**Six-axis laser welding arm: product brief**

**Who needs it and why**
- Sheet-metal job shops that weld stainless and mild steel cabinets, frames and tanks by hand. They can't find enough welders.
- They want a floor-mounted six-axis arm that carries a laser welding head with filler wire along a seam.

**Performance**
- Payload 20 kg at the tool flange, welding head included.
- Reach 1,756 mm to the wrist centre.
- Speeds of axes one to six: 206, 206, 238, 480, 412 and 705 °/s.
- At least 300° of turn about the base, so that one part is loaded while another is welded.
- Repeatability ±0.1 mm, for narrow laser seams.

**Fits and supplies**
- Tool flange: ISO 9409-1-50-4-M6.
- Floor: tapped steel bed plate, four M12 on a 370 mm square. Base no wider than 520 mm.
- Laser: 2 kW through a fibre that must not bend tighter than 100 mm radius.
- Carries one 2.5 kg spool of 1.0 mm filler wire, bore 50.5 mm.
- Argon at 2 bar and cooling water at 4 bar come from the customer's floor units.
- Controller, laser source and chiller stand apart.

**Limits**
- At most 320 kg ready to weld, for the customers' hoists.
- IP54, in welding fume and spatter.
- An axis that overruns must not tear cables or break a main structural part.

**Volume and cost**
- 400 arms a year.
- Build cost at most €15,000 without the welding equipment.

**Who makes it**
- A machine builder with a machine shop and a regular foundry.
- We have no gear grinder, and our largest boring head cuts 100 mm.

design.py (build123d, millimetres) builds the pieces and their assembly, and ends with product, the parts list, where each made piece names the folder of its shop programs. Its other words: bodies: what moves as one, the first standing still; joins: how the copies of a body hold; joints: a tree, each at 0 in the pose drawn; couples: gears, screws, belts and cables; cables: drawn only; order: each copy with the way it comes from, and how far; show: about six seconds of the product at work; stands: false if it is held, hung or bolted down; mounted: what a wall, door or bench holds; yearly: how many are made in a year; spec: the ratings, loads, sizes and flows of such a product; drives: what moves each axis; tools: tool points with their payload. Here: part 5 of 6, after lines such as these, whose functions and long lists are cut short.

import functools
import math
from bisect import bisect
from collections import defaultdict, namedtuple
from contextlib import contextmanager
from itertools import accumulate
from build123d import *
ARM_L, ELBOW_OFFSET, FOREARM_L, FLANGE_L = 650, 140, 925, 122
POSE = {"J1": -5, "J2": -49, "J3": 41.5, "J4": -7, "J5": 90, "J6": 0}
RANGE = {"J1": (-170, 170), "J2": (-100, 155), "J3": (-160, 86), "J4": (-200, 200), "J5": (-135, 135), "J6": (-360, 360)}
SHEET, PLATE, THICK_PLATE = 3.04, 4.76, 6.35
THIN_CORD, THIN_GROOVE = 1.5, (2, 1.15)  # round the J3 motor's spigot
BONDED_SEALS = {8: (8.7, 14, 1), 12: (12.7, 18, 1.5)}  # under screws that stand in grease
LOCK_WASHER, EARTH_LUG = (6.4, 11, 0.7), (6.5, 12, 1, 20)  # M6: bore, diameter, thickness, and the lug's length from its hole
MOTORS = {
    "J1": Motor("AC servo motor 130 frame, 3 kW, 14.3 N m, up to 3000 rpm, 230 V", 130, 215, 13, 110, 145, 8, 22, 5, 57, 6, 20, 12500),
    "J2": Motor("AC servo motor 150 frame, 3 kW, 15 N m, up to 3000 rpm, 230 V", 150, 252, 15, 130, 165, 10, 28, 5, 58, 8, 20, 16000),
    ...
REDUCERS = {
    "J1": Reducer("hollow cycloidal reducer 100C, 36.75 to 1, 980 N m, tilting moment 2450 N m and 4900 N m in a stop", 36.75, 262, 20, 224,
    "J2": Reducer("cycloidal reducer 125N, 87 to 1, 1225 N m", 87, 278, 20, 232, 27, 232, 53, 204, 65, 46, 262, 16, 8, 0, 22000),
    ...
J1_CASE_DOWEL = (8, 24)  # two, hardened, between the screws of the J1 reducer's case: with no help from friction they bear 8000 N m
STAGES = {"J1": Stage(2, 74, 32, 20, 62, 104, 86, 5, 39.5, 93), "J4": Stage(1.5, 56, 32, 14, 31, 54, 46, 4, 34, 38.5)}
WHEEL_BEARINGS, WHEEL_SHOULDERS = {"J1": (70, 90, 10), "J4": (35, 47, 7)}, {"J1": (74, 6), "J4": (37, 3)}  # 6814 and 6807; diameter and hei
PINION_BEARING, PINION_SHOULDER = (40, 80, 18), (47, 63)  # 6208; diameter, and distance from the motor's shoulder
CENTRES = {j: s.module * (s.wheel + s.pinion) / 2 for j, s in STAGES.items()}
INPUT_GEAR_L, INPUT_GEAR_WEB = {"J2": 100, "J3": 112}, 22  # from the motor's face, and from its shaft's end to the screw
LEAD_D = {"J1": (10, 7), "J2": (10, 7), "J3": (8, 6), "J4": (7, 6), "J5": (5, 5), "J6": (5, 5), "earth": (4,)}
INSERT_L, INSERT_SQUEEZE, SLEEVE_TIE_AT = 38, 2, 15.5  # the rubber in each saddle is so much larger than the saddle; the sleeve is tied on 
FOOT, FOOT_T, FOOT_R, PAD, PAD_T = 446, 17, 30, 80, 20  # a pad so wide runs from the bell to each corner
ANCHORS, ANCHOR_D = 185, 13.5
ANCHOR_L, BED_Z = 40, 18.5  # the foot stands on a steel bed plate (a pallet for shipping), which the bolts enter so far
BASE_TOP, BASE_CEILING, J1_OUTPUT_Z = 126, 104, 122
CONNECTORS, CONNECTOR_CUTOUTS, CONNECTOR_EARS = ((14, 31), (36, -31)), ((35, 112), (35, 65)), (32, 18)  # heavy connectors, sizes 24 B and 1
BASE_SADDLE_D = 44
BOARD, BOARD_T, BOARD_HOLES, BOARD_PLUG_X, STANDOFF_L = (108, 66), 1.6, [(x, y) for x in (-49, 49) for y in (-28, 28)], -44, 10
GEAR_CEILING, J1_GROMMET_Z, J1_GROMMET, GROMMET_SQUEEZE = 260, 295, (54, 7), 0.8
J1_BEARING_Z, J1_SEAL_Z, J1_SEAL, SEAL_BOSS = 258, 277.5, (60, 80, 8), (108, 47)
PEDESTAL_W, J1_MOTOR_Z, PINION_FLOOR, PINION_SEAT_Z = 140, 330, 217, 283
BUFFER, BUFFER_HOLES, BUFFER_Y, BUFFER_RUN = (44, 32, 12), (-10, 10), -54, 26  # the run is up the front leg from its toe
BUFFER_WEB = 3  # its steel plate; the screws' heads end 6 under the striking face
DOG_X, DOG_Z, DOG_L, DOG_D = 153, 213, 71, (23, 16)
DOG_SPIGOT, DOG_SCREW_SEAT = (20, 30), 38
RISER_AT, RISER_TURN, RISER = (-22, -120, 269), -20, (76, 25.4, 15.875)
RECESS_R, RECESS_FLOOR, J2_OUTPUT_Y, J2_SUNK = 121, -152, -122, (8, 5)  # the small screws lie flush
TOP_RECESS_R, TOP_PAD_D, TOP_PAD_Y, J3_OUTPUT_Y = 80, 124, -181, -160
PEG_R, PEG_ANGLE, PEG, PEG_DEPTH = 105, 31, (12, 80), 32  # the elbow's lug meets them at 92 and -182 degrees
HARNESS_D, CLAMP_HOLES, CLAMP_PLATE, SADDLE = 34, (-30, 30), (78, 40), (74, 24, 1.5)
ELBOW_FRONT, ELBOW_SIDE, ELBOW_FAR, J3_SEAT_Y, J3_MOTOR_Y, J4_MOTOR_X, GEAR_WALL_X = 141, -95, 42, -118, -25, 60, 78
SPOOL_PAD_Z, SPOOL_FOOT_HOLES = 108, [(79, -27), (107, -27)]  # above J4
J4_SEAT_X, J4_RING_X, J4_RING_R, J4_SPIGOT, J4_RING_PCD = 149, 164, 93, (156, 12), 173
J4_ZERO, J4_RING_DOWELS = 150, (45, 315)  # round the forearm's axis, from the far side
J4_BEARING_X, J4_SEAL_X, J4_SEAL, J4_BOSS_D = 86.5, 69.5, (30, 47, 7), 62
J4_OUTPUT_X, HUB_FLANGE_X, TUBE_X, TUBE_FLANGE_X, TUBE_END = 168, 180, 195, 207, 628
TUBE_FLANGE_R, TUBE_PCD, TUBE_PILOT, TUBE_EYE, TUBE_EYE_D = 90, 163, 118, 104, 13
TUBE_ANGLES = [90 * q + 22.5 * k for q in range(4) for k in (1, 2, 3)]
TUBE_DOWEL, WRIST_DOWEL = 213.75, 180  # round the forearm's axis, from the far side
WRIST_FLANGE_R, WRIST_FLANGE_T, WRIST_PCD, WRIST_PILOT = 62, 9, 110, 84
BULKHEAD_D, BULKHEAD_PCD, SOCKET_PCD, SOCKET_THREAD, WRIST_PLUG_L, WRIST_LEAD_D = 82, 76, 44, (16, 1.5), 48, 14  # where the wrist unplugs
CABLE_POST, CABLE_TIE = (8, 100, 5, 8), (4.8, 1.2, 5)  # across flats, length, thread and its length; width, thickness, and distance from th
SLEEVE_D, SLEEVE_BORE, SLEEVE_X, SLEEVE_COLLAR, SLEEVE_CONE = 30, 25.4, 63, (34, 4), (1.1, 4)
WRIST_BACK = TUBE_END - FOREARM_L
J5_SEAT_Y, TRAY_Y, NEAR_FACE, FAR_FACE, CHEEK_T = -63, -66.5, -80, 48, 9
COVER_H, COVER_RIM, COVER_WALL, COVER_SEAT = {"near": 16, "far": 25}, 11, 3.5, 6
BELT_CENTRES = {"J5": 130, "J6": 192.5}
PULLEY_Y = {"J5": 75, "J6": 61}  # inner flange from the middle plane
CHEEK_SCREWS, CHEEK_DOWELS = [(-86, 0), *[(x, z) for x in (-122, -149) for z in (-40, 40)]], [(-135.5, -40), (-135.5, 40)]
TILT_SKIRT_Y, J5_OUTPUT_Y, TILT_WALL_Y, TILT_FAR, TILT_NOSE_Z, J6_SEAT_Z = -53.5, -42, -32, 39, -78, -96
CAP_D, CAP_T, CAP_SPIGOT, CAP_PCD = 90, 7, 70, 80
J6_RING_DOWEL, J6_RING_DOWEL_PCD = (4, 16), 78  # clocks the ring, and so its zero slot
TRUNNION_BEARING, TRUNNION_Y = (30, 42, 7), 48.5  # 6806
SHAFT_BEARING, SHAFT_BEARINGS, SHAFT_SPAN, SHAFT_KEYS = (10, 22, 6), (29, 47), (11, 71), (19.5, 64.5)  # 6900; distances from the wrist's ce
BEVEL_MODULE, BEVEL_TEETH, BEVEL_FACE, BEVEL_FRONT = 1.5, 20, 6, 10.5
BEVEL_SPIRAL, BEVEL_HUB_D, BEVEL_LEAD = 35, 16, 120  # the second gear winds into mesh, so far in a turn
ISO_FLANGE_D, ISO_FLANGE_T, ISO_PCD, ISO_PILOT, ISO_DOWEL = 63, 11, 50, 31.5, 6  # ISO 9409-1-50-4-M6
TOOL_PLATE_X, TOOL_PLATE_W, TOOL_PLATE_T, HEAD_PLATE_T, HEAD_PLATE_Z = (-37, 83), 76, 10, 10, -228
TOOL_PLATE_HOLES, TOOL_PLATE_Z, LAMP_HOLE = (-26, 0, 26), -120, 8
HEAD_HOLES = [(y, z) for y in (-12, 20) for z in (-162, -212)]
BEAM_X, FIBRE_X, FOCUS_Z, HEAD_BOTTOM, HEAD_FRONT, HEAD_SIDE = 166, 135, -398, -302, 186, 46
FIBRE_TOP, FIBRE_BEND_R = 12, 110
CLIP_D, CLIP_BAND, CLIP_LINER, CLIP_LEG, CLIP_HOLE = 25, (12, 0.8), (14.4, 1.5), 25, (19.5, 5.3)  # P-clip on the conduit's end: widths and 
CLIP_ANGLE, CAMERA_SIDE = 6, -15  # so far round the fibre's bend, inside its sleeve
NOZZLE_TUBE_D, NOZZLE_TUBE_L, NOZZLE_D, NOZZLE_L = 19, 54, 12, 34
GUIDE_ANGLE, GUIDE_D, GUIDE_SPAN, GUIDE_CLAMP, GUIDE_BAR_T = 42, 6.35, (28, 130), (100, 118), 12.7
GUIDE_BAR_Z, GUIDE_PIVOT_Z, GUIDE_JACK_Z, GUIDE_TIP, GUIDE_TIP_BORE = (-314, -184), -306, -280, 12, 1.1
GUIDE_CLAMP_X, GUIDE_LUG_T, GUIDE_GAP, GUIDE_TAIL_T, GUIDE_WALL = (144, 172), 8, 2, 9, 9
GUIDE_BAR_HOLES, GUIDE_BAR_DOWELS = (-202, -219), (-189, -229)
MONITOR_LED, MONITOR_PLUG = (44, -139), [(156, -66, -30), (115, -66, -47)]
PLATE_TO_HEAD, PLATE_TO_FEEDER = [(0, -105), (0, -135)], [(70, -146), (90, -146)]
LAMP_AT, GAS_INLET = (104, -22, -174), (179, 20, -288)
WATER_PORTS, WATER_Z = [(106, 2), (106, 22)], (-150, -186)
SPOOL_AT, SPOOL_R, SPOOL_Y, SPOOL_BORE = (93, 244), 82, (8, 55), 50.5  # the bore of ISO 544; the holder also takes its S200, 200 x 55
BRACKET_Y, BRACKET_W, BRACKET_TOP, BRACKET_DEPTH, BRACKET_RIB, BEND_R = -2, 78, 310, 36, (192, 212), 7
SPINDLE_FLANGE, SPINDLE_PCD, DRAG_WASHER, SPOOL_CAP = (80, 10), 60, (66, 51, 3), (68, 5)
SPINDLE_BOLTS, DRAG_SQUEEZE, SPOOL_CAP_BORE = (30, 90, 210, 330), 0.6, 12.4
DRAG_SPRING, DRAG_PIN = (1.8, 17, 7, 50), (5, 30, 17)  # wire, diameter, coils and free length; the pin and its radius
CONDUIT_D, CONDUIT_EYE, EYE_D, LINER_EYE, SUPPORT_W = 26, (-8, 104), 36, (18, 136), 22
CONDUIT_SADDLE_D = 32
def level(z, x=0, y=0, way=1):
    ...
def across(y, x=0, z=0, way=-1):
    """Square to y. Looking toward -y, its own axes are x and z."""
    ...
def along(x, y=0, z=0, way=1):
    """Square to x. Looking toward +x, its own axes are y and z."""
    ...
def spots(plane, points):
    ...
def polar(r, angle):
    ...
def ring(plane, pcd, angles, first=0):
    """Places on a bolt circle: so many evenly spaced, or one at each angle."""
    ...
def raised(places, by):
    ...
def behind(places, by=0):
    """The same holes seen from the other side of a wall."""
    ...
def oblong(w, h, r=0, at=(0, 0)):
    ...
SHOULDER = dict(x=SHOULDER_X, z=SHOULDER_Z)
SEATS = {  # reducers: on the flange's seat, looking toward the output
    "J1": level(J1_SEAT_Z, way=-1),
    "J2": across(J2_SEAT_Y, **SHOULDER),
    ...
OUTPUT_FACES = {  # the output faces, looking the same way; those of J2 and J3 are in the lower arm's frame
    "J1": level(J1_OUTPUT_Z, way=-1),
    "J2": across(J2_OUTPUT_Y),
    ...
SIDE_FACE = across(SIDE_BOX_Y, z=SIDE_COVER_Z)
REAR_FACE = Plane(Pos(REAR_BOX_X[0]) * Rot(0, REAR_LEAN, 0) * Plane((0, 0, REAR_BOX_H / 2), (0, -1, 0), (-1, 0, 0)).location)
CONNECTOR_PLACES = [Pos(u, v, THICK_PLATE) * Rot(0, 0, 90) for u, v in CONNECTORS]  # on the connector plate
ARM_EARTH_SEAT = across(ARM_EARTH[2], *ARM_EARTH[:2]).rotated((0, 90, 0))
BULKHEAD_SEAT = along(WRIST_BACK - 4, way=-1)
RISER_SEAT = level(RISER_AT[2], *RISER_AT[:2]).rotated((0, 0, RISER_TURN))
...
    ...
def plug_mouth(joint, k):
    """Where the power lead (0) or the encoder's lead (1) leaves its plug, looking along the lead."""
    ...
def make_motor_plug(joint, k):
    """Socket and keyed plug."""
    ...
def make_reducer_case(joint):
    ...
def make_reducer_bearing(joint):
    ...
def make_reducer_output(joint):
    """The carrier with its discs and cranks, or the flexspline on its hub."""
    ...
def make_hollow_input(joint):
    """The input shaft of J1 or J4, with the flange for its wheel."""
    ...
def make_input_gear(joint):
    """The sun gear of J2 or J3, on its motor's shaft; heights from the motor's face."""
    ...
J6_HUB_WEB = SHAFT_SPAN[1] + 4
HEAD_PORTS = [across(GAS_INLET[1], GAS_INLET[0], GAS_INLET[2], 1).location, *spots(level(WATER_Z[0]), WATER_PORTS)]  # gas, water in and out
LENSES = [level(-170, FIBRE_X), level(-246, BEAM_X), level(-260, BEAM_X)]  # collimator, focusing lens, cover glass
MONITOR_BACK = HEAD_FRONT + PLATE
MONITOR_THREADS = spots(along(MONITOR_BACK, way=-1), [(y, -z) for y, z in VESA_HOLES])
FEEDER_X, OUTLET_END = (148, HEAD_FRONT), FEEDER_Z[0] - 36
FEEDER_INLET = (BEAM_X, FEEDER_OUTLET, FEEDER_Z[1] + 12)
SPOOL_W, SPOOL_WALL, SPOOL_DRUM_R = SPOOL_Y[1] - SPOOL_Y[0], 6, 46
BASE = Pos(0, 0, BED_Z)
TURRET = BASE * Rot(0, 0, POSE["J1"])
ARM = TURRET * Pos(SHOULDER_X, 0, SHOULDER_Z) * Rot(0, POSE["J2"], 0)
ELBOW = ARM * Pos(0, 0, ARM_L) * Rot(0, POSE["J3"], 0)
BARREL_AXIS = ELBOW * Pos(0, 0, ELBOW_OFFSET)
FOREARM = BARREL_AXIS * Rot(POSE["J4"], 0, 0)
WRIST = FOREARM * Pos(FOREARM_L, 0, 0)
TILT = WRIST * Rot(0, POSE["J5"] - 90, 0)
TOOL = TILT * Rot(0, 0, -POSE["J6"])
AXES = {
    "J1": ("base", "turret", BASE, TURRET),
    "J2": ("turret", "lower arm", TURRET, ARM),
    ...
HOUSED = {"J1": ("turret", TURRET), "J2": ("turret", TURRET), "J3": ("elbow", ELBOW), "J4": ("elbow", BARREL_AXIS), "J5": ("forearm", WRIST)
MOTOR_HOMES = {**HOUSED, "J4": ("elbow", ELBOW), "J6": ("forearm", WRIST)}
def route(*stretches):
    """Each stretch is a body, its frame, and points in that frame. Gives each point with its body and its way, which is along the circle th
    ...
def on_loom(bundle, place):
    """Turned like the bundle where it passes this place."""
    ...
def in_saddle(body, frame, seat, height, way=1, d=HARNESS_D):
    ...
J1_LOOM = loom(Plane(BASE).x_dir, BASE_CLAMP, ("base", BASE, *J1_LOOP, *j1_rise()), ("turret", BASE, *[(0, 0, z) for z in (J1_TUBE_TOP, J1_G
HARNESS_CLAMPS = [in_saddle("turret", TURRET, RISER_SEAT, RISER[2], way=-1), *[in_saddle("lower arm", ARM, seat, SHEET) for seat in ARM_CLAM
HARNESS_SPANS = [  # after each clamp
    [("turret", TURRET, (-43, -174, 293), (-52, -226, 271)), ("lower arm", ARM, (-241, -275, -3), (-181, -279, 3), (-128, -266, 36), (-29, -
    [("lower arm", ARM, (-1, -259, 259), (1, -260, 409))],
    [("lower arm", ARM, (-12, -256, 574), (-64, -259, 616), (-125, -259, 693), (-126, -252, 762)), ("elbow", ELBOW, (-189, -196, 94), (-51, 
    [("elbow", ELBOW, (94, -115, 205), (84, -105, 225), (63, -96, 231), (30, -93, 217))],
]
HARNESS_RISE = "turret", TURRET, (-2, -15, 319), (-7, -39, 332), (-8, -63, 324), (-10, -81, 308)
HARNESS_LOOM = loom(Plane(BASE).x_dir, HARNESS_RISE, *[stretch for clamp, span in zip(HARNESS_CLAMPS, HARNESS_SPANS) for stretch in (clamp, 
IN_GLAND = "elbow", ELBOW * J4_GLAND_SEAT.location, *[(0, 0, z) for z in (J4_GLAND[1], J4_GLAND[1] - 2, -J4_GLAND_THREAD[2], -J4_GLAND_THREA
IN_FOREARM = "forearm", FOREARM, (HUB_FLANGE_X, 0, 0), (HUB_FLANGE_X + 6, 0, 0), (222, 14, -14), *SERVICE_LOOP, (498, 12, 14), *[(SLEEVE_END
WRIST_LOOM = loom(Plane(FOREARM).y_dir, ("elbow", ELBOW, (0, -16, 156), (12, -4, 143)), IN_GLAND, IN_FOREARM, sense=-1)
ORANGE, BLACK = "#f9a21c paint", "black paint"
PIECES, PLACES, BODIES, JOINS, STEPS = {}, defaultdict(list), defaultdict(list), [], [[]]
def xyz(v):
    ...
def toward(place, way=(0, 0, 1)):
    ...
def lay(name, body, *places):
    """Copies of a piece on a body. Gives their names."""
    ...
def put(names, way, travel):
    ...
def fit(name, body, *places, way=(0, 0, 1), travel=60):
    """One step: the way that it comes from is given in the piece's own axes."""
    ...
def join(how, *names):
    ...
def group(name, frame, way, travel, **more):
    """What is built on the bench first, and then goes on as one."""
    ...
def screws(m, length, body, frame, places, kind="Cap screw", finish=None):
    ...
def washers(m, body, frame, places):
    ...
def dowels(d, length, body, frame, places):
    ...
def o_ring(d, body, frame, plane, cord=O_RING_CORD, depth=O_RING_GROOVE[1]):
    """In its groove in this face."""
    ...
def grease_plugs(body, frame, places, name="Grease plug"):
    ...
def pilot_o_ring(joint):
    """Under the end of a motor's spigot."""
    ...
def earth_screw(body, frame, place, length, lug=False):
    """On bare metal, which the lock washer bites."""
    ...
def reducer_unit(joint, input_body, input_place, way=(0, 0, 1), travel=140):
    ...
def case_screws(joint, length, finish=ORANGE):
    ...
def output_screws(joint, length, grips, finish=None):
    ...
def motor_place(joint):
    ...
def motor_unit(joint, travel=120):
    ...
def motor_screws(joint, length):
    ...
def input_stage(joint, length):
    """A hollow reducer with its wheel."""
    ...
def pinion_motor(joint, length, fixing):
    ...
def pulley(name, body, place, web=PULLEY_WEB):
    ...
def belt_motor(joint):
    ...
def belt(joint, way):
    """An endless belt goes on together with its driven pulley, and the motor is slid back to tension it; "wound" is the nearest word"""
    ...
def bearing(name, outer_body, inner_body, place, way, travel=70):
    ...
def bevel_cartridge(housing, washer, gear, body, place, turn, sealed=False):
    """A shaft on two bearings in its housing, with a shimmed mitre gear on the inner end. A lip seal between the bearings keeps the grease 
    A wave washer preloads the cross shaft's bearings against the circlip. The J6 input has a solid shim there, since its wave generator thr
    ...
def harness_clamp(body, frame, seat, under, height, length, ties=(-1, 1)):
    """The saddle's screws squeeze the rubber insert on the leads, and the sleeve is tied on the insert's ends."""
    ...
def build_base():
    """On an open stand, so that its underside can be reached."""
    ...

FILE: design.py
def build_turret():
    with group("turret", TURRET, (0, 0, 1), 200):
        fit("Turret", "turret", TURRET)
        join("press", fit("J1 shaft seal", "turret", TURRET * level(J1_SEAL_Z, way=-1).location, travel=150), ["Turret-1"])
        o_ring(228, "turret", TURRET, SEATS["J1"])
        with group("J1 reducer with wheel", TURRET, (0, 0, -1), 140):
            input_stage("J1", 25)
            for pin in fit("Case dowel", "turret", *(TURRET * at for at in behind(j1_case_dowels(), -J1_CASE_DOWEL[1] / 2)), travel=30):
                join("press", [pin, "J1 reducer case-1"])
        case_screws("J1", 40)
        dog = TURRET * level(DOG_Z, DOG_X, way=-1).location
        fit("Stop dog", "turret", dog)
        screws(6, 80, "turret", dog, [Pos(0, 0, DOG_SCREW_SEAT)])
    output_screws("J1", 35, [J1_OUTPUT_Z - BASE_CEILING - 1])
    join("snap", fit("J1 grommet", "turret", BASE * Pos(0, 0, J1_GROMMET_Z), travel=20), ["Turret-1"])
    o_ring(116, "turret", TURRET, level(J1_MOTOR_Z, -CENTRES["J1"]))
    for seat in BUFFER_SEATS:
        fit("Buffer", "turret", TURRET * seat.location, travel=20)
        screws(5, 12, "turret", TURRET, spots(seat.offset(BUFFER_WEB), [(u, 0) for u in BUFFER_HOLES]), "Button screw")
    pinion_motor("J1", 60, 30)
    harness_clamp("turret", TURRET, RISER_SEAT, "Clamp riser", RISER[2], 25, ties=(-1,))
    o_ring(238, "turret", TURRET, SEATS["J2"])
    o_ring(136, "turret", TURRET, across(0, **SHOULDER, way=1))
    coaxial_drive("J2", 40, 30, 40)
    grease_plugs("turret", TURRET, PORTS["turret"][:1], "Vent plug")
    grease_plugs("turret", TURRET, PORTS["turret"][1:2])
    grease_plugs("turret", TURRET, PORTS["turret"][2:], "Painted grease plug")


def coaxial_drive(joint, case_screw, motor_screw, gear_screw):
    m = MOTORS[joint]
    reducer_unit(joint, f"{joint} rotor", motor_place(joint))
    case_screws(joint, case_screw)
    motor_unit(joint)
    motor_screws(joint, motor_screw)
    screws(m.end_screw, gear_screw, f"{joint} rotor", motor_place(joint), [Pos(0, 0, m.shaft_l + INPUT_GEAR_WEB)])


def build_lower_arm():
    with group("lower arm", ARM, (0, -1, 0), 90):
        fit("Lower arm", "lower arm", ARM)
        o_ring(192, "lower arm", ARM, across(J2_OUTPUT_Y, way=1))
        o_ring(48, "lower arm", ARM, across(J3_OUTPUT_Y, z=ARM_L, way=1))
        earth_screw("lower arm", ARM, ARM_EARTH_SEAT.location, 12, lug=True)
        for peg in fit("Stop peg", "lower arm", *(ARM * at for at in raised(PEGS, -PEG_DEPTH))):
            join("glue", [peg, "Lower arm-1"])  # with retaining compound
        for seat in ARM_CLAMPS:
            harness_clamp("lower arm", ARM, seat, "Clamp plate", SHEET, 16)
    grips = [J2_OUTPUT_Y - RECESS_FLOOR - sunk for sunk in J2_SUNK]
    for (m, places), grip in zip(output_holes("J2"), grips):
        fit(f"Bonded seal M{m}", "lower arm", *(ARM * at for at in raised(places, grip - BONDED_SEALS[m][2])), travel=12)
    output_screws("J2", 40, grips, ORANGE)
    grease_plugs("lower arm", ARM, PORTS["lower arm"], "Painted grease plug")


def build_elbow():
    front = ELBOW * along(ELBOW_FRONT, z=ELBOW_OFFSET).location
    with group("elbow", ELBOW, (0, 1, 0), 90):
        fit("Elbow", "elbow", ELBOW)
        o_ring(139, "elbow", ELBOW, SEATS["J3"])
        o_ring(MOTORS["J3"].pilot, "elbow", ELBOW, motor_face("J3"), THIN_CORD, THIN_GROOVE[1])
        coaxial_drive("J3", 30, 25, 35)
        join("press", fit("J4 shaft seal", "elbow", BARREL_AXIS * along(J4_SEAL_X).location, travel=90), ["Elbow-1"])
        o_ring(160, "elbow", ELBOW, along(ELBOW_FRONT, z=ELBOW_OFFSET))
        with group("J4 ring with reducer", front, (0, 0, 1), 80):
            fit("J4 ring", "elbow", front)
            for pin in dowels(5, 14, "elbow", front, behind(ring(level(7.5), J4_RING_PCD, J4_RING_DOWELS))):
                join("press", [pin, "J4 ring-1"])
            o_ring(119, "elbow", BARREL_AXIS, SEATS["J4"])
            with group("J4 reducer with wheel", front, (0, 0, 1), 90):
                input_stage("J4", 14)
            screws(5, 20, "elbow", BARREL_AXIS, case_holes("J4", REDUCERS["J4"].flange))
        screws(5, 35, "elbow", front, ring(level(J4_RING_X - ELBOW_FRONT), J4_RING_PCD, 8, 22.5), finish=ORANGE)
        fit("J4 gland", "elbow", *behind([on_loom(WRIST_LOOM, IN_GLAND[1])]), travel=12)
        join("snap", fit("Elbow grommet", "elbow", ELBOW, way=(0, -1, 0), travel=50), ["Elbow-1"])
        pilot_o_ring("J4")
        pinion_motor("J4", 25, 16)
        harness_clamp("elbow", ELBOW, ELBOW_CLAMP_SEAT, "Clamp plate", SHEET, 12)
        grease_plugs("elbow", ELBOW, PORTS["elbow"])
    output_screws("J3", 35, [J3_OUTPUT_Y - TOP_PAD_Y] * 2, ORANGE)


def build_forearm():
    hub = FOREARM * OUTPUT_FACES["J4"].location
    with group("J4 hub with sleeve", hub, (0, 0, 1), 140):
        fit("J4 hub", "forearm", hub)
        o_ring(52, "forearm", FOREARM, along(J4_OUTPUT_X, way=-1))
        grease_plugs("forearm", hub, PORTS["hub"], "Painted grease plug")
        join("press", fit("Cable sleeve", "forearm", FOREARM * along(HUB_FLANGE_X, way=-1).location, way=(0, 0, -1), travel=140), ["J4 hub-1"])
        join("press", fit("Sleeve grommet", "forearm", FOREARM * along(HUB_FLANGE_X + SLEEVE_COLLAR[1]).location, travel=30), ["Cable sleeve-1"])
    output_screws("J4", 20, [HUB_FLANGE_X - J4_OUTPUT_X])
    join("press", dowels(5, 14, "forearm", FOREARM, ring(along(TUBE_X - 6.5), TUBE_PCD, [TUBE_DOWEL])), ["J4 hub-1"])
    fit("Forearm tube", "forearm", FOREARM, way=(1, 0, 0))
    screws(5, 25, "forearm", FOREARM, ring(along(TUBE_FLANGE_X), TUBE_PCD, TUBE_ANGLES), finish=ORANGE)
    screws(6, 12, "forearm", FOREARM, TUBE_PAD_SCREWS)
    join("press", dowels(5, 14, "forearm", FOREARM, ring(along(TUBE_END - 6.5), WRIST_PCD, [WRIST_DOWEL])), ["Forearm tube-1"])


def flange_screw(plane, angle, length=20):
    """Its head faces the wrist, so it is brought in from the side, past the neck, and tightened with an L-key."""
    names = screws(5, length, "forearm", WRIST, ring(plane, WRIST_PCD, [angle]), finish=ORANGE)
    STEPS[-1][-1] = {"put": names, "path": [toward(WRIST, (length + 1, 0, 0)), toward(WRIST, (0, *polar(90, angle)))]}


def wrist_socket(joint, k):
    """Of a motor's power lead (0) or its encoder's lead (1), on the side of its plug."""
    return sockets(BULKHEAD_SEAT.offset(PLATE))[{"J5": (3, 0), "J6": (1, 2)}[joint][k]]


def build_wrist():
    cross, spindle, far = TILT * across(0, way=1).location, TILT * level(0, way=-1).location, WRIST * across(FAR_FACE, way=1).location
    with group("wrist", WRIST, (1, 0, 0), 120):
        fit("Wrist body", "forearm", WRIST)
        near_pulley = WRIST * across(-PULLEY_Y["J5"]).location
        reducer_unit("J5", "J5 input", near_pulley, travel=130)
        case_screws("J5", 16)
        with group("tilting housing", TILT, (0, 1, 0), 110):
            fit("Tilt housing", "tilting housing", TILT)
            o_ring(66, "tilting housing", TILT, across(J5_OUTPUT_Y))
            grease_plugs("tilting housing", TILT, PORTS["tilting housing"], "Painted grease plug")
        output_screws("J5", 16, [TILT_WALL_Y - J5_OUTPUT_Y])
        with group("J6 input in its ring", spindle, (0, 0, 1), 80):
            bevel_cartridge("J6 ring", "Bearing shim", "Right bevel gear", "J6 input", spindle, 180 / BEVEL_TEETH)
            join("press", dowels(*J6_RING_DOWEL, "tilting housing", spindle, ring(level(J6_RING_DOWEL[1] / 2 - TILT_NOSE_Z, way=-1), J6_RING_DOWEL_PCD, 1)), ["J6 ring-1"])
        reducer_unit("J6", "J6 input", spindle * Rot(0, 0, 180 / BEVEL_TEETH), travel=60)
        case_screws("J6", 30, None)
        screws(4, 10, "J6 input", spindle, [Pos(0, 0, J6_HUB_WEB)])
        with group("cross shaft in its cap", cross, (0, 0, 1), 50, lead=-BEVEL_LEAD, at=xyz(cross.position)):
            bevel_cartridge("Input cap", "Wave washer", "Left bevel gear", "J6 cross shaft", cross, 0, sealed=True)
        screws(4, 10, "tilting housing", cross, ring(level(TILT_FAR + CAP_T - 4.2), CAP_PCD, 6))
        tool_face = TOOL * OUTPUT_FACES["J6"].location
        with group("tool flange", tool_face, (0, 0, 1), 20):
            fit("Tool flange", "tool", tool_face)
            o_ring(30, "tool", tool_face, level(0, way=-1))
            grease_plugs("tool", tool_face, PORTS["flange"])
        output_screws("J6", 12, [ISO_FLANGE_T - 5])
        belt_motor("J5")
        pulley("Pulley", "J5 input", near_pulley)
        belt("J5", -1)
        for pin in dowels(5, 14, "forearm", far, spots(level(-6.5), CHEEK_DOWELS)):
            join("press", [pin, "Wrist body-1"])
        bearing("Trunnion bearing", "forearm", "tilting housing", cross * Pos(0, 0, TRUNNION_Y), 1)
        fit("Wrist cheek", "forearm", far)
        screws(5, 14, "forearm", far, spots(level(CHEEK_T - 5.2), CHEEK_SCREWS))
        belt_motor("J6")
        pulley("Cross shaft pulley", "J6 cross shaft", cross * Pos(0, 0, PULLEY_Y["J6"]))
        belt("J6", 1)
        bulkhead = WRIST * BULKHEAD_SEAT.location
        with group("wrist bulkhead", bulkhead, (0, 0, 1), 20):
            fit("Wrist bulkhead", "forearm", bulkhead)
            for k, lead in enumerate(("power", "encoder")):
                fit(f"Wrist {lead} connector", "forearm", *(WRIST * wrist_socket(joint, k) for joint in BELT_CENTRES), travel=20)
        screws(3, 10, "forearm", bulkhead, ring(level(PLATE), BULKHEAD_PCD, 4))
        post = fit("Cable post", "forearm", bulkhead * Pos(0, 0, PLATE), travel=10)
        tie = lay("Cable tie", "forearm", bulkhead * Pos(0, 0, PLATE + CABLE_POST[1] - CABLE_TIE[2]))
        STEPS[-1].append({"put": tie, "in_place": "tied"})
        join("tie", tie, post)
    flange = along(WRIST_BACK + WRIST_FLANGE_T)
    for angle in range(135, 410, 30):
        flange_screw(flange, angle)
    fit("Conduit support", "forearm", WRIST * flange.location, way=(0, 1, 0), travel=30)
    for angle in (75, 105):
        flange_screw(flange.offset(THICK_PLATE), angle, 25)
    join("snap", fit("Conduit grommet", "forearm", WRIST * spots(flange.offset(THICK_PLATE), [CONDUIT_EYE])[0], travel=10), ["Conduit support-1"])
    fit("Push-in fitting", "forearm", WRIST * spots(flange.offset(THICK_PLATE), [LINER_EYE])[0], travel=8)
    for side, place, length in (("near", WRIST * across(NEAR_FACE).location, 12), ("far", far * Pos(0, 0, CHEEK_T), 12)):
        fit(f"{side.title()} cover", "forearm", place)
        screws(3, length, "forearm", place, spots(level(COVER_SEAT), COVERS[side][1]), finish=ORANGE)

def build_tool():
    under, hanger, mount = TOOL * Pos(0, 0, TOOL_PLATE_Z - TOOL_PLATE_T), TOOL * along(HEAD_PLATE_X).location, TOOL * along(HEAD_FRONT).location
    join("press", dowels(ISO_DOWEL, 12, "tool", TOOL, ring(level(5.5 - FLANGE_L, way=-1), ISO_PCD, 1)), ["Tool flange-1"])
    with group("welding head on its plates", TOOL, (0, 0, -1), 20):
        put([copy for name in ("Laser head", "Collimator", "Head display", "Head plug") for copy in lay(name, "tool", TOOL)] + lay("Head optic", "tool", *(TOOL * at.location for at in LENSES)), None, 0)
        fit("Lamp", "tool", TOOL, way=(0, -1, 0))
        fit("Nozzle tube", "tool", TOOL * level(HEAD_BOTTOM, BEAM_X, way=-1).location, travel=12)
        fit("Nozzle", "tool", TOOL * level(HEAD_BOTTOM - NOZZLE_TUBE_L, BEAM_X, way=-1).location, travel=12)
        for at in HEAD_PORTS:
            fit("Push-in fitting", "tool", TOOL * at, travel=8)
        for pin in dowels(4, 16, "tool", TOOL, on_guide_bar(GUIDE_BAR_DOWELS, HEAD_SIDE - 7)):
            join("press", [pin, "Laser head-1"])
        with group("wire guide on its bar", TOOL, (0, 1, 0), 20):
            fit("Guide bar", "tool", TOOL)
            with group("guide clamp", TOOL, (-1, 0, 0), 35):
                fit("Guide clamp", "tool", TOOL * GUIDE_CLAMP_FRAME)
                screws(6, 35, "tool", TOOL, behind([GUIDE_PIVOT.location], BEAM_X - GUIDE_CLAMP_X[0]), "Hex bolt")
                fit("Nut M6", "tool", TOOL * GUIDE_PIVOT.offset(-GUIDE_BAR_T / 2 - NUT_T).location, travel=30)
            fit("Nut M6", "tool", TOOL * GUIDE_PIVOT.offset(GUIDE_BAR_T / 2).location, travel=10)
            screws(4, 12, "tool", TOOL, raised([GUIDE_JACK], 12 - GUIDE_GAP - GUIDE_TAIL_T), "Set screw")
            fit("Wire guide", "tool", TOOL * GUIDE.location, way=(0, 0, -1), travel=40)
            screws(4, 6, "tool", TOOL, [GUIDE_SET_SCREW * Pos(0, 0, 6 + GUIDE_D / 2 - GUIDE_WALL)], "Set screw")
            fit("Guide fitting", "tool", TOOL * GUIDE.offset(GUIDE_SPAN[1] - 6).location, travel=10)
            fit("Guide tip", "tool", TOOL * GUIDE.location, way=(0, 0, -1), travel=8)
        screws(5, 20, "tool", TOOL, on_guide_bar(GUIDE_BAR_HOLES))
        with group("conduit clip on its stay", TOOL, (0, -1, 0), 20):
            fit("Tool stay", "tool", TOOL * across(CAMERA_SIDE).location)
            put([copy for part in ("band", "liner") for copy in lay(f"Conduit clip {part}", "tool", TOOL * CLIP_SEAT)], toward(TOOL * CLIP_SEAT), 20)
            screws(5, 8, "tool", TOOL, raised([CLIP_SCREW], 2 * CLIP_BAND[1]))
        screws(5, 14, "tool", TOOL, raised(TOOL_STAY_SCREWS, PLATE))
        fit("Monitor plate", "tool", mount)
        screws(4, 12, "tool", mount, spots(level(PLATE - 0.12), PLATE_TO_HEAD), "Countersunk screw")
        put(lay("Wire feeder", "tool", TOOL) + lay("Feeder outlet", "tool", TOOL), toward(TOOL, (0, 1, 0)), 100)
        screws(4, 12, "tool", mount, spots(level(PLATE - 0.12), PLATE_TO_FEEDER), "Countersunk screw")
        put([copy for name in ("Monitor", "Screen tape", "Monitor screen") for copy in lay(name, "tool", TOOL)], toward(TOOL, (1, 0, 0)), 30)
        screws(4, 10, "tool", TOOL, raised(MONITOR_THREADS, PLATE))
        fit("Head plate", "tool", hanger, way=(0, 0, -1))
        screws(6, 14, "tool", hanger, spots(level(6.2, way=-1), [(y, -z) for y, z in HEAD_HOLES]))
        fit("Tool plate", "tool", under)
        screws(5, 20, "tool", under, spots(level(TOOL_PLATE_T), [(HEAD_PLATE_X + HEAD_PLATE_T / 2, y) for y in TOOL_PLATE_HOLES]))
    screws(6, 12, "tool", under, iso_holes(level(4, way=-1)))


SPOOL_AXIS = BARREL_AXIS * across(BRACKET_Y, *SPOOL_AT, way=1).location


def build_spool():
    web = BARREL_AXIS * across(BRACKET_Y, SPOOL_AT[0], SPOOL_PAD_Z).location
    fit("Spool bracket", "elbow", web, way=(0, 1, 0))
    screws(6, 16, "elbow", BARREL_AXIS, spots(level(SPOOL_PAD_Z + PLATE), SPOOL_FOOT_HOLES), "Hex bolt")
    fit("Spool spindle", "elbow", SPOOL_AXIS)
    join("press", dowels(*DRAG_PIN[:2], "elbow", SPOOL_AXIS, [Pos(DRAG_PIN[2], 0, SPINDLE_L - 10)]), ["Spool spindle-1"])
    washers(6, "elbow", web, spots(level(PLATE), BRACKET_BOLTS))
    screws(6, 16, "elbow", web, spots(level(PLATE + 1.6), BRACKET_BOLTS), "Hex bolt")
    reel = SPOOL_AXIS * Pos(0, 0, SPINDLE_FLANGE[1])
    put(lay("Spool", "spool", reel) + lay("Filler wire", "spool", reel), toward(reel), 70)
    with group("spool cap with felt", SPOOL_AXIS, (0, 0, 1), 60):
        cap = fit("Spool cap", "elbow", SPOOL_AXIS * Pos(0, 0, SPOOL_CAP_AT))
        join("glue", fit("Drag washer", "elbow", reel * Pos(0, 0, SPOOL_W - DRAG_SQUEEZE / 2), way=(0, 0, -1)), cap)
    fit("Drag spring", "elbow", SPOOL_AXIS * Pos(0, 0, SPOOL_CAP_AT + SPOOL_CAP[1]))
    fit("Shoulder screw", "elbow", SPOOL_AXIS * Pos(0, 0, SPINDLE_L))  # tightened solid on the spindle to 15 N m, 7 kN, after each change of spool
    fit("Conduit stay", "elbow", ELBOW * STAY_SEAT.location)
    screws(6, 16, "elbow", ELBOW, raised(STAY_SCREWS, THICK_PLATE))
    liner = fit("Conduit liner", "elbow", ELBOW * STAY_SADDLE_SEAT.location * across(INSERT_L / 2, z=CONDUIT_SADDLE_D / 2).location, way=(0, 1, 0), travel=5)
    join("clamp", fit("Conduit saddle", "elbow", ELBOW * STAY_SADDLE_SEAT.location), liner)
    screws(5, 8, "elbow", ELBOW, clamp_holes(STAY_SADDLE_SEAT.offset(SADDLE[2])))


def bolt_down():
    """Each washer and bolt is brought in from its corner, under the turret."""
    for x, y in oblong(2 * ANCHORS, 2 * ANCHORS):
        pad, way = Pos(x, y, PAD_T - 1), [[0, 0, ANCHOR_L + 2], [2 * x, 2 * y, 0]]
        STEPS[-1][-1] = {"put": washers(12, "base", BASE, [pad]), "path": way}
        STEPS[-1][-1] = {"put": screws(12, ANCHOR_L, "base", BASE, raised([pad], 2.5), "Hex bolt"), "path": way}


for stage in (build_base, build_turret, build_lower_arm, build_elbow, build_forearm, build_wrist, bolt_down, build_tool, build_spool):
    stage()
ANCHOR_BOLTS = [name for name in BODIES["base"] if name.startswith("Hex bolt M12")]


def copies(name, piece):
    return [place * piece for place in PLACES[name]]


# ================================================================ motion
def hinge(name, on, moves, place, **more):
    return {"name": name, "type": "hinge", "on": on, "moves": moves, "at": xyz(place.position), "axis": toward(place), **more}


AXIS_PLACES = {
    "J1": BASE * level(J1_OUTPUT_Z).location,
    "J2": ARM * across(J2_OUTPUT_Y, way=1).location,
    "J3": ELBOW * across(J3_SEAT_Y, way=1).location,
    "J4": FOREARM * OUTPUT_FACES["J4"].location,
    "J5": WRIST * OUTPUT_FACES["J5"].location,
    "J6": TOOL * OUTPUT_FACES["J6"].location,
}
# The controller keeps these ranges. Behind it stand the stops: the dog at 172 degrees each way on J1, the buffers at 158 and -102 on J2, the pegs at 92 and -182 on J3.
# The wrist's three axes have no stop. Each axis is mastered by its pair of zero slots.
# The ranges of J5 and J6 are the bare arm's; with the head and its conduit on, the controller is given narrower ones
JOINTS = [hinge(j, *AXES[j][:2], AXIS_PLACES[j], range=[end - POSE[j] for end in RANGE[j]]) for j in AXES]
JOINTS += [hinge(f"{j} rotor", MOTOR_HOMES[j][0], f"{j} rotor", motor_place(j)) for j in AXES]
JOINTS += [hinge(f"{j} input", HOUSED[j][0], f"{j} input", HOUSED[j][1] * SEATS[j].location) for j in ("J1", "J4", "J5", "J6")]
JOINTS += [hinge("J6 cross shaft", "tilting housing", "J6 cross shaft", TILT * across(SHAFT_BEARINGS[1], way=1).location)]
JOINTS += [hinge("spool", "elbow", "spool", SPOOL_AXIS * Pos(0, 0, SPINDLE_L / 2), holds_by=["Drag washer-1", "Spool-1"])]

# Turns of each reducer's input for one of its joint, about the axes as listed: a strain wave reducer reverses, a cycloidal one does not.
SENSE = {"J1": 1, "J2": -1, "J3": -1, "J4": 1, "J5": -1, "J6": -1}
COUPLES = [{"follows": f"{j} rotor" if j in INPUT_GEAR_L else f"{j} input", "drive": j, "ratio": SENSE[j] * r.ratio, "between": [f"{j} reducer input-1", f"{j} reducer output-1"], "unit": True} for j, r in REDUCERS.items()]
COUPLES += [{"follows": f"{j} rotor", "drive": f"{j} input", "ratio": -s.wheel / s.pinion, "between": [f"{j} pinion-1", f"{j} wheel-1"]} for j, s in STAGES.items()]
COUPLES += [
    {"follows": "J5 rotor", "drive": "J5 input", "between": ["J5 motor pulley-1", "Pulley-1"], "belt": "J5 belt-1"},
    {"follows": "J6 cross shaft", "drive": "J6 input", "ratio": -1, "between": ["Left bevel gear-1", "Right bevel gear-1"]},
    {"follows": "J6 rotor", "drive": "J6 cross shaft", "between": ["J6 motor pulley-1", "Cross shaft pulley-1"], "belt": "J6 belt-1"},  # it also turns once with each turn of J5
]
# Rated and peak torque in N m: the lesser of what the motor gives through its gearing and what the reducer bears. Degrees a second.
# J2 and J3 reach their peaks only in an emergency stop, which tilts the main bearings of J4 and J1 with 1050 and 3470 N m, under the 1372 and 4900 that they bear in a stop.
# In service the controller allows J1, J2 and J3 no more than 400, 340 and 800 degrees a second squared with the rated load (J3 then gives 810 N m), and shares these out
# when the axes start together: that is at most 640 N m on J4 and 2090 N m on J1, under their 686 and 2450.
RATINGS = {"J1": (980, 2450, 206), "J2": (1100, 2900, 206), "J3": (455, 1200, 238), "J4": (90, 245, 480), "J5": (63, 137, 412), "J6": (22, 56, 705)}
DRIVES = [{"joint": j, "by": [f"{j} motor stator-1", f"{j} motor rotor-1"], "rated": rated, "peak": peak, "speed": speed, "brake": True, **({"with": "J5"} if j == "J6" else {})} for j, (rated, peak, speed) in RATINGS.items()]


# ================================================================ cables and hoses
def cable(d, finish, *stretches):
    return {"d": d, "finish": finish, "through": [[body, xyz(point), xyz(way)] for body, point, way in route(*stretches)]}


def into_plug(joint, k):
    return MOTOR_HOMES[joint][0], motor_place(joint) * plug_mouth(joint, k), (0, 0, 1), (0, 0, 0)


def at_connector(k, u, v, way=1):
    """Out of the back of the power (0) or signal (1) connector, or into it."""
    return "base", BASE * REAR_FACE.location * CONNECTOR_PLACES[k], *[(u, v, -depth) for depth in (18, 20)[::way]]


def strand(bundle, at):
    return [(body, plane.location, (*at, 0)) for body, plane in bundle]


def up_j1(name, k, *onward):
    """A lead from its connector through the base's saddle, round the bell, up the cable tube and out through the grommet.
    A metre of it is free between saddle and grommet, so J1 twists it by less than 180 degrees a metre."""
    return cable(LEAD_D[name][k], EARTH if name == "earth" else (POWER, SIGNAL)[k], at_connector(k, *CONTACTS[name][k]), *strand(J1_LOOM, J1_LEADS[name, k]), *onward)


def up_harness(name, k, *onward, bundle=HARNESS_LOOM):
    return up_j1(name, k, *strand(bundle, HARNESS_LEADS[name, k]), *onward)


def sleeve(k):
    """A length of the harness's sleeve, from one clamp's insert to the next."""
    (body, frame, *points), *later = HARNESS_CLAMPS[k : k + 2]
    return cable(HARNESS_D, SLEEVED, (body, frame, *points[2:]), *HARNESS_SPANS[k], *[clamp[:4] for clamp in later])


def at_socket(joint, k, *heights):
    return "forearm", WRIST * wrist_socket(joint, k), *[(0, 0, z) for z in heights]


def floor_lead(k):
    u = CONNECTORS[k][0]
    return ("base", BASE * REAR_FACE.location * CONNECTOR_PLACES[k], (0, 0, GLAND_Z), (0, 0, GLAND_Z + 16)), ("base", Location(), (-474, -u - 26, 111 - 48 * k), (-546 + 24 * k, -u - 110, 44 - 12 * k), (-574 + 24 * k, -u - 210, 13), (-588 + 24 * k, -320, 9))


# Where each pair of leads leaves the power and the signal connector
CONTACTS = {"J1": ((-8, -8), (-7, 11)), "J2": ((8, -8), (7, 0)), "J3": ((8, 8), (-7, 22)), "J4": ((-8, 8), (7, 11)), "J5": ((8, 24), (7, 22)), "J6": ((-8, 24), (-7, 0)), "earth": ((-8, 40),)}
TO_ARM_CLAMP = HARNESS_LOOM[: len(route(HARNESS_RISE, HARNESS_CLAMPS[0], *HARNESS_SPANS[0], HARNESS_CLAMPS[1]))]
SLEEVE_BEND = [(-34, 0, 132), *[(FIBRE_X - FIBRE_BEND_R + x, 0, FIBRE_TOP + z) for x, z in (polar(FIBRE_BEND_R, a) for a in (75, 50, 25, 12, 11, 1, 0))]]
POWER, SIGNAL, SLEEVED, EARTH = "black rubber", "#3c3f44 plastic", "#c9cace fabric", "#9fc131 plastic"

# The cabinet (left out) feeds the arm by two floor cables and the heavy connectors on the base. Rails:
#   motor power  3 x 0 to 230 V from six servo drives; peak 54, 56, 28, 14, 8 and 5 A for J1 to J6, for under a second; 2.5, 2.5, 1.5, 0.75, 0.5 and 0.5 mm2, with earth
#                power connector: J1 and J2 on its six 70 A contacts, J3 on the three of 40 A, J4 and J5 on six of 16 A, J6 and the twelve brake cores on fifteen of 10 A
#   brakes       24 V, 3.6 A in all, a relay output in each drive; a pair of 0.5 mm2 in each motor's power lead
#   encoders     5 V, 0.9 A in all, and an RS-485 pair from each drive; 3.6 V, 0.3 mA from the battery board while the cabinet is off
#   tool         24 V, 3 A for feeder and wobble motor, and 12 V, 1.5 A for camera, monitor and lamp; fused in the laser source, and in the conduit with fibre, water and gas
#   earth        by the power connector to a screw under the base's ceiling, and by each power lead to its motor's frame and so to its link;
#                a wire of its own runs in the harness to a screw on the lower arm; the screw on the connector plate takes the shop's own earth
# The cabinet has the mains breaker and a residual current device. Each drive watches its motor's current and trips on overload.
# The stop buttons on cabinet and pendant open two contactors: that cuts motor power and the laser, and the brakes close.
# Each lead runs in one piece from its connector to its plug. Those of J3 to J6 run in the silver harness, those of J5 and J6 on through J4 to the four sockets on the wrist's bulkhead.
CABLES = [
    *[cable(18 - 7 * k, "#9da2a8 plastic", *floor_lead(k)) for k in (0, 1)],
    cable(4, SIGNAL, ("base", BASE * SIDE_FACE.location, (BOARD_PLUG_X, 0, -STANDOFF_L - BOARD_T - 6), (BOARD_PLUG_X, 0, -34)), ("base", BASE, (-70, -130, 50), (-135, -66, 46), (-200, -44, 46)), at_connector(1, 0, -20, -1)),
    cable(4, EARTH, at_connector(0, 0, 50), ("base", BASE, (-200, 44, 94), (-160, 52, 88)), ("base", BASE * BASE_EARTH_SEAT.location, *[(-EARTH_LUG[3] - run, 0, 4) for run in (2, 0)])),
    up_j1("J1", 0, ("turret", TURRET, (-6, 26, 364), (14, 62, 420), (11, 79, 456)), into_plug("J1", 0)),
    up_j1("J1", 1, ("turret", TURRET, (-16, 12, 360), (-8, 44, 440), (6, 76, 510)), into_plug("J1", 1)),
    up_j1("J2", 0, ("turret", TURRET, (14, 42, 344), (36, 110, 344), (70, 170, 346)), into_plug("J2", 0)),
    up_j1("J2", 1, ("turret", TURRET, (21, 26, 328), (44, 120, 320), (72, 216, 336)), into_plug("J2", 1)),
    up_harness("J3", 0, ("elbow", ELBOW, (-10, -34, 174), (-41, 1, 166), (-92, 50, 130), (-66, 116, 116), (10, 128, 124), (58, 120, 108)), into_plug("J3", 0)),
    up_harness("J3", 1, ("elbow", ELBOW, (-10, -26, 180), (-55, 21, 128), (-93, 50, 117), (-66, 132, 115), (10, 158, 124), (58, 156, 108)), into_plug("J3", 1)),
    up_harness("J4", 0, ("elbow", ELBOW, (-21, -40, 171), (-31, -27, 172)), into_plug("J4", 0)),
    up_harness("J4", 1, ("elbow", ELBOW, (-14, -48, 156), (-41, -11, 125)), into_plug("J4", 1)),
    *[up_harness(j, k, *strand(WRIST_LOOM, at), at_socket(j, k, WRIST_PLUG_L + 2, WRIST_PLUG_L)) for (j, k), at in WRIST_LEADS.items()],
    up_harness("earth", 0, ("lower arm", ARM, (2, -272, 201), (-8, -271, 215), (-20, -253, 221)), ("lower arm", ARM * ARM_EARTH_SEAT.location, *[(-EARTH_LUG[3] - run, 0, 4) for run in (2, 0)]), bundle=TO_ARM_CLAMP),
    # Soft sleeves: round the harness, and round the four leads of J5 and J6 from the gland nearly as far as the wrist
    *[sleeve(k) for k in range(len(HARNESS_CLAMPS))],
    cable(WRIST_LEAD_D, SLEEVED, (*IN_GLAND[:2], *IN_GLAND[4:]), IN_FOREARM),
    # Inside the wrist they are long enough for each motor to be plugged in outside its window
    *[cable(5, (POWER, SIGNAL)[k], at_socket("J5", k, -SOCKET_BACK, -SOCKET_BACK - 2), ("forearm", WRIST, *[(x, y, z * (1 - 2 * k)) for x, y, z in ((-254, 8, 24), (-228, -10, 36), (-204, -14, 38), (-184, 8, 39), (-164, 29, 36))]), into_plug("J5", k)) for k in (0, 1)],
    *[cable(5, (POWER, SIGNAL)[k], at_socket("J6", k, -SOCKET_BACK, -SOCKET_BACK - 2), ("forearm", WRIST, *[(x, y, z * (2 * k - 1)) for x, y, z in ((-269, -4, 15), (-255, 1, 11), (-240, -6, 6), (-226, -33, 12))]), into_plug("J6", k)) for k in (0, 1)],
    # Fibre, water, gas and the tool's leads in one conduit, from the laser source (left out). It is corrugated, and hangs free between floor and elbow
    cable(CONDUIT_D, "black plastic", ("base", Location(), (-490, 570, 13), (-420, 455, 16), (-310, 335, 140)), ("turret", BASE, (-250, 220, 450), (-290, 120, 636), (-367, 111, 750)), ("elbow", ELBOW, (-107, 83, -40)),
          in_saddle("elbow", ELBOW, STAY_SADDLE_SEAT, 0, -1, CONDUIT_SADDLE_D), ("elbow", ELBOW, (-114, 84, 170)),
          ("elbow", BARREL_AXIS, (-103, 83, 130), (-84, 85, 241), (-30, 81, 316), (43, 79, 341), (118, 78, 330), (203, 62, 296)), ("forearm", BARREL_AXIS, (321, 26, 247), (427, 7, 191), (538, 8, 134)),
          ("forearm", WRIST, *[(WRIST_BACK + x, *CONDUIT_EYE) for x in (-6, 26)], (-228, -6, 105), (-145, 0, 113), *SLEEVE_BEND[:2]), ("tool", TOOL, *SLEEVE_BEND[2:])),
    cable(42, "black fabric", ("forearm", WRIST, *SLEEVE_BEND[:2]), ("tool", TOOL, *SLEEVE_BEND[2:-2])),
    # Filler wire: off the spool, through the red liner to the feeder, and on to the guide
    cable(1, "stainless steel", ("elbow", BARREL_AXIS, (SPOOL_AT[0] + 24, 30, SPOOL_AT[1] + 71), (328, 30, 244)), ("forearm", WRIST, (WRIST_BACK - 20, LINER_EYE[0], LINER_EYE[1] + 4), (WRIST_BACK + 8, *LINER_EYE))),
    cable(6, "red plastic", ("forearm", WRIST, (WRIST_BACK + 30, *LINER_EYE), (-229, 20, 134), (-177, 24, 132), (-55, 42, 122)), ("tool", TOOL, (102, 70, 80), (129, 95, 56), (146, 118, 22), (162, 129, -50), (*FEEDER_INLET[:2], FEEDER_INLET[2] + 20), FEEDER_INLET)),
    cable(6, "black plastic", ("tool", TOOL, (*FEEDER_INLET[:2], OUTLET_END), (*FEEDER_INLET[:2], OUTLET_END - 6), (BEAM_X, 122, -259)), ("tool", TOOL * GUIDE.location, (0, 0, GUIDE_SPAN[1] + 24), (0, 0, GUIDE_SPAN[1] + 12))),
    cable(1, "stainless steel", ("tool", TOOL * GUIDE.location, (0, 0, GUIDE_TIP), (0, 0, 0))),
    # Cooling water in and out
    *[cable(6, "black plastic", ("tool", TOOL, (FIBRE_X - 12, y / 3 - 3, FIBRE_TOP), (114, 0.7 * y, -50), (x, y, WATER_Z[0] + 24), (x, y, WATER_Z[0] + 20))) for x, y in WATER_PORTS],
    # Shielding gas, and the leads of lamp, monitor, wobble motor and feeder
    cable(6, "#2f86e0 plastic", ("tool", TOOL, (FIBRE_X + 4, 14, 40), (154, 30, 8), (172, 52, -60), (176, 62, -100), (180, 54, -148), (192, 60, -176), (196, 72, -200), (193, 80, -228), (181, 74, -258), (GAS_INLET[0], 52, -284), (GAS_INLET[0], GAS_INLET[1] + 18, GAS_INLET[2]))),
    cable(3, POWER, ("tool", TOOL, (FIBRE_X - 7, -8, FIBRE_TOP), (118, -14, -50), (108, -30, -120), (LAMP_AT[0], -36, LAMP_AT[2] + 10))),
    cable(5, POWER, ("tool", TOOL, (FIBRE_X + 3, -10, FIBRE_TOP), (145, -26, 2), (162, -48, -12), *MONITOR_PLUG, (94, -66, -65), (94, -66, -88), (113, -66, -112), (146, -70, -128), (172, -66, -134), (MONITOR_BACK - 1, -60, -134))),
    cable(9, "black plastic", ("tool", TOOL, *MONITOR_PLUG)),  # the barrel plug and socket in the monitor's lead
    cable(4, POWER, ("tool", TOOL, (FIBRE_X - 2, -11, FIBRE_TOP), (128, -22, -46), (118, -26, -96), (94, -44, -130), (77, -45, -171), (66, -44, -208), (74, -47, -221), *[(x, -48, -224) for x in (83, 84)])),
    cable(5, POWER, ("tool", TOOL, (FIBRE_X - 4, 10, FIBRE_TOP), (122, 14, -12), (108, 40, -56), (75, 77, -118), (57, 100, -143), (57, 101, -147), (FEEDER_X[0] - 63, 97, -167), (FEEDER_X[0] - 62, 97, -167))),
]
PORT_MOUTHS = [xyz((TOOL * at * Pos(0, 0, 6)).position) for at in HEAD_PORTS]
SEAM = [{"J1": -22, "J2": 62, "J3": -22, "J4": 7, "J5": -32.5, "J6": 0}, {"J1": 30, "J2": 62, "J3": -22, "J4": 7, "J5": -32.5, "J6": 52}]


if __name__ == "__main__":
    assembly = Compound(children=[
        *copies("Base", make_base()),  # Base
        *copies("Clamp riser", make_clamp_riser()),  # Clamp riser
        *copies("Harness saddle", make_saddle(HARNESS_D)),  # Harness saddle
        *copies("Harness insert", make_insert(HARNESS_D, HARNESS_LEADS)),  # Harness insert
        *copies("Sleeve tie", make_sleeve_tie()),  # Sleeve tie
        *copies("Base saddle", make_saddle(BASE_SADDLE_D)),  # Base saddle
        *copies("Base insert", make_insert(BASE_SADDLE_D, J1_LEADS)),  # Base insert
        *copies("Cap screw M5x25", make_cap_screw(5, 25)),  # Cap screw M5x25
        *copies("Earth lock washer", make_ring(*LOCK_WASHER)),  # Earth lock washer
        *copies("Earth lug", make_earth_lug()),  # Earth lug
        *copies("Washer M6", make_ring(6.4, 12, 1.6)),  # Washer M6
        *copies("Hex bolt M6x12", make_hex_bolt(6, 12)),  # Hex bolt M6x12
        *copies("Cable tube", make_cable_tube()),  # Cable tube
        *copies("O-ring 110", make_o_ring(110)),  # O-ring 110
        *copies("Dowel 10x20", make_dowel(10, 20)),  # Dowel 10x20
        *copies("Zero plate", make_zero_plate()),  # Zero plate
        *copies("Zero rivet", make_zero_rivet()),  # Zero rivet
        *copies("Connector plate", make_connector_plate()),  # Connector plate
        *copies("Power connector", make_heavy_connector(0)),  # Power connector
        *copies("Signal connector", make_heavy_connector(1)),  # Signal connector
        *copies("Cap screw M4x10", make_cap_screw(4, 10)),  # Cap screw M4x10
        *copies("Hex bolt M6x10", make_hex_bolt(6, 10)),  # Hex bolt M6x10
        *copies("Painted cap screw M5x16", make_cap_screw(5, 16)),  # Painted cap screw M5x16
        *copies("Side cover", make_side_cover()),  # Side cover
        *copies("Standoff", make_standoff()),  # Standoff
        *copies("Battery board", make_battery_board()),  # Battery board
        *copies("Cap screw M3x6", make_cap_screw(3, 6)),  # Cap screw M3x6
        *copies("Painted cap screw M5x12", make_cap_screw(5, 12)),  # Painted cap screw M5x12
        *copies("Turret", make_turret()),  # Turret
        *copies("J1 shaft seal", make_shaft_seal(*J1_SEAL)),  # J1 shaft seal
        *copies("O-ring 228", make_o_ring(228)),  # O-ring 228
        *copies("Case dowel", make_dowel(*J1_CASE_DOWEL)),  # Case dowel
        *copies("J1 reducer case", make_reducer_case("J1")),  # J1 reducer case
        *copies("J1 reducer bearing", make_reducer_bearing("J1")),  # J1 reducer bearing

        *copies("J1 reducer output", make_reducer_output("J1")),  # J1 reducer output
        *copies("J1 reducer input", make_hollow_input("J1")),  # J1 reducer input
        *copies("J1 wheel", make_j1_wheel()),  # J1 wheel
        *copies("J1 wheel bearing outer ring", make_open_bearing_ring(WHEEL_BEARINGS["J1"], outer=True)),  # J1 wheel bearing outer ring
        *copies("J1 wheel bearing inner ring", make_open_bearing_ring(WHEEL_BEARINGS["J1"], outer=False)),  # J1 wheel bearing inner ring
        *copies("Painted cap screw M8x40", make_cap_screw(8, 40)),  # Painted cap screw M8x40
        *copies("Stop dog", make_stop_dog()),  # Stop dog
        *copies("Cap screw M6x80", make_cap_screw(6, 80)),  # Cap screw M6x80
        *copies("Cap screw M12x35", make_cap_screw(12, 35)),  # Cap screw M12x35
        *copies("J1 grommet", make_j1_grommet()),  # J1 grommet
        *copies("O-ring 116", make_o_ring(116)),  # O-ring 116
        *copies("J1 motor stator", make_motor_stator("J1")),  # J1 motor stator
        *copies("J1 motor brake", make_motor_brake("J1")),  # J1 motor brake
        *copies("J1 motor encoder", make_motor_encoder("J1")),  # J1 motor encoder
        *copies("J1 power plug", make_motor_plug("J1", 0)),  # J1 power plug
        *copies("J1 encoder plug", make_motor_plug("J1", 1)),  # J1 encoder plug
        *copies("J1 motor rotor", make_motor_rotor("J1")),  # J1 motor rotor
        *copies("J1 pinion", make_j1_pinion()),  # J1 pinion
        *copies("J1 pinion bearing outer ring", make_open_bearing_ring(PINION_BEARING, outer=True)),  # J1 pinion bearing outer ring
        *copies("J1 pinion bearing inner ring", make_open_bearing_ring(PINION_BEARING, outer=False)),  # J1 pinion bearing inner ring
        *copies("End washer", make_end_washer()),  # End washer
        *copies("Cap screw M6x60", make_cap_screw(6, 60)),  # Cap screw M6x60
        *copies("Cap screw M8x30", make_cap_screw(8, 30)),  # Cap screw M8x30
        *copies("Buffer", make_buffer()),  # Buffer
        *copies("Button screw M5x12", make_button_screw(5, 12)),  # Button screw M5x12
        *copies("Cap screw M5x16", make_cap_screw(5, 16)),  # Cap screw M5x16
        *copies("O-ring 238", make_o_ring(238)),  # O-ring 238
        *copies("O-ring 136", make_o_ring(136)),  # O-ring 136
        *copies("J2 reducer case", make_reducer_case("J2")),  # J2 reducer case
        *copies("J2 reducer bearing", make_reducer_bearing("J2")),  # J2 reducer bearing
        *copies("J2 reducer output", make_reducer_output("J2")),  # J2 reducer output
        *copies("J2 reducer input", make_input_gear("J2")),  # J2 reducer input
        *copies("J2 motor stator", make_motor_stator("J2")),  # J2 motor stator
        *copies("J2 motor brake", make_motor_brake("J2")),  # J2 motor brake
        *copies("J2 motor encoder", make_motor_encoder("J2")),  # J2 motor encoder
        *copies("J2 power plug", make_motor_plug("J2", 0)),  # J2 power plug
        *copies("J2 encoder plug", make_motor_plug("J2", 1)),  # J2 encoder plug
        *copies("J2 motor rotor", make_motor_rotor("J2")),  # J2 motor rotor
        *copies("Cap screw M10x30", make_cap_screw(10, 30)),  # Cap screw M10x30
        *copies("Cap screw M8x40", make_cap_screw(8, 40)),  # Cap screw M8x40
        *copies("Vent plug", make_vent_plug()),  # Vent plug
        *copies("Grease plug", make_grease_plug()),  # Grease plug
        *copies("Lower arm", make_lower_arm()),  # Lower arm
        *copies("O-ring 192", make_o_ring(192)),  # O-ring 192
        *copies("O-ring 48", make_o_ring(48)),  # O-ring 48
        *copies("Dowel 8x16", make_dowel(8, 16)),  # Dowel 8x16
        *copies("Stop peg", make_stop_peg()),  # Stop peg
        *copies("Clamp plate", make_clamp_plate()),  # Clamp plate
        *copies("Bonded seal M8", make_ring(*BONDED_SEALS[8])),  # Bonded seal M8
        *copies("Bonded seal M12", make_ring(*BONDED_SEALS[12])),  # Bonded seal M12
        *copies("Painted cap screw M12x40", make_cap_screw(12, 40)),  # Painted cap screw M12x40
        *copies("Painted grease plug", make_grease_plug()),  # Painted grease plug
        *copies("Elbow", make_elbow()),  # Elbow
        *copies("O-ring 139", make_o_ring(139)),  # O-ring 139
        *copies("O-ring 95", make_o_ring(95, THIN_CORD)),  # O-ring 95
        *copies("J3 reducer case", make_reducer_case("J3")),  # J3 reducer case
        *copies("J3 reducer bearing", make_reducer_bearing("J3")),  # J3 reducer bearing
        *copies("J3 reducer output", make_reducer_output("J3")),  # J3 reducer output
        *copies("J3 reducer input", make_input_gear("J3")),  # J3 reducer input
        *copies("Painted cap screw M6x30", make_cap_screw(6, 30)),  # Painted cap screw M6x30
        *copies("J3 motor stator", make_motor_stator("J3")),  # J3 motor stator
        *copies("J3 motor brake", make_motor_brake("J3")),  # J3 motor brake
        *copies("J3 motor encoder", make_motor_encoder("J3")),  # J3 motor encoder
        *copies("J3 power plug", make_motor_plug("J3", 0)),  # J3 power plug
        *copies("J3 encoder plug", make_motor_plug("J3", 1)),  # J3 encoder plug
        *copies("J3 motor rotor", make_motor_rotor("J3")),  # J3 motor rotor
        *copies("Cap screw M8x25", make_cap_screw(8, 25)),  # Cap screw M8x25
        *copies("Cap screw M6x35", make_cap_screw(6, 35)),  # Cap screw M6x35
        *copies("J4 shaft seal", make_shaft_seal(*J4_SEAL)),  # J4 shaft seal
        *copies("O-ring 160", make_o_ring(160)),  # O-ring 160
        *copies("J4 ring", make_j4_ring()),  # J4 ring
        *copies("O-ring 119", make_o_ring(119)),  # O-ring 119
        *copies("J4 reducer case", make_reducer_case("J4")),  # J4 reducer case
        *copies("J4 reducer bearing", make_reducer_bearing("J4")),  # J4 reducer bearing
        *copies("J4 reducer output", make_reducer_output("J4")),  # J4 reducer output
        *copies("J4 reducer input", make_hollow_input("J4")),  # J4 reducer input
        *copies("J4 wheel", make_j4_wheel()),  # J4 wheel
        *copies("J4 wheel bearing outer ring", make_open_bearing_ring(WHEEL_BEARINGS["J4"], outer=True)),  # J4 wheel bearing outer ring
        *copies("J4 wheel bearing inner ring", make_open_bearing_ring(WHEEL_BEARINGS["J4"], outer=False)),  # J4 wheel bearing inner ring
        *copies("Cap screw M4x14", make_cap_screw(4, 14)),  # Cap screw M4x14
        *copies("Painted cap screw M5x35", make_cap_screw(5, 35)),  # Painted cap screw M5x35
        *copies("O-ring 65", make_o_ring(65)),  # O-ring 65
        *copies("J4 motor stator", make_motor_stator("J4")),  # J4 motor stator
        *copies("J4 motor brake", make_motor_brake("J4")),  # J4 motor brake
        *copies("J4 motor encoder", make_motor_encoder("J4")),  # J4 motor encoder
        *copies("J4 power plug", make_motor_plug("J4", 0)),  # J4 power plug
        *copies("J4 encoder plug", make_motor_plug("J4", 1)),  # J4 encoder plug
        *copies("J4 motor rotor", make_motor_rotor("J4")),  # J4 motor rotor
        *copies("J4 pinion", make_j4_pinion()),  # J4 pinion
        *copies("Cap screw M6x25", make_cap_screw(6, 25)),  # Cap screw M6x25
        *copies("Cap screw M5x12", make_cap_screw(5, 12)),  # Cap screw M5x12
        *copies("Painted cap screw M6x35", make_cap_screw(6, 35)),  # Painted cap screw M6x35
        *copies("Painted cap screw M8x35", make_cap_screw(8, 35)),  # Painted cap screw M8x35
        *copies("J4 hub", make_j4_hub()),  # J4 hub
        *copies("O-ring 52", make_o_ring(52)),  # O-ring 52
        *copies("Dowel 5x10", make_dowel(5, 10)),  # Dowel 5x10
        *copies("Cable sleeve", make_cable_sleeve()),  # Cable sleeve
        *copies("Sleeve grommet", make_sleeve_grommet()),  # Sleeve grommet
        *copies("J4 gland", make_j4_gland()),  # J4 gland
        *copies("Elbow grommet", make_elbow_grommet()),  # Elbow grommet
        *copies("Cap screw M5x20", make_cap_screw(5, 20)),  # Cap screw M5x20
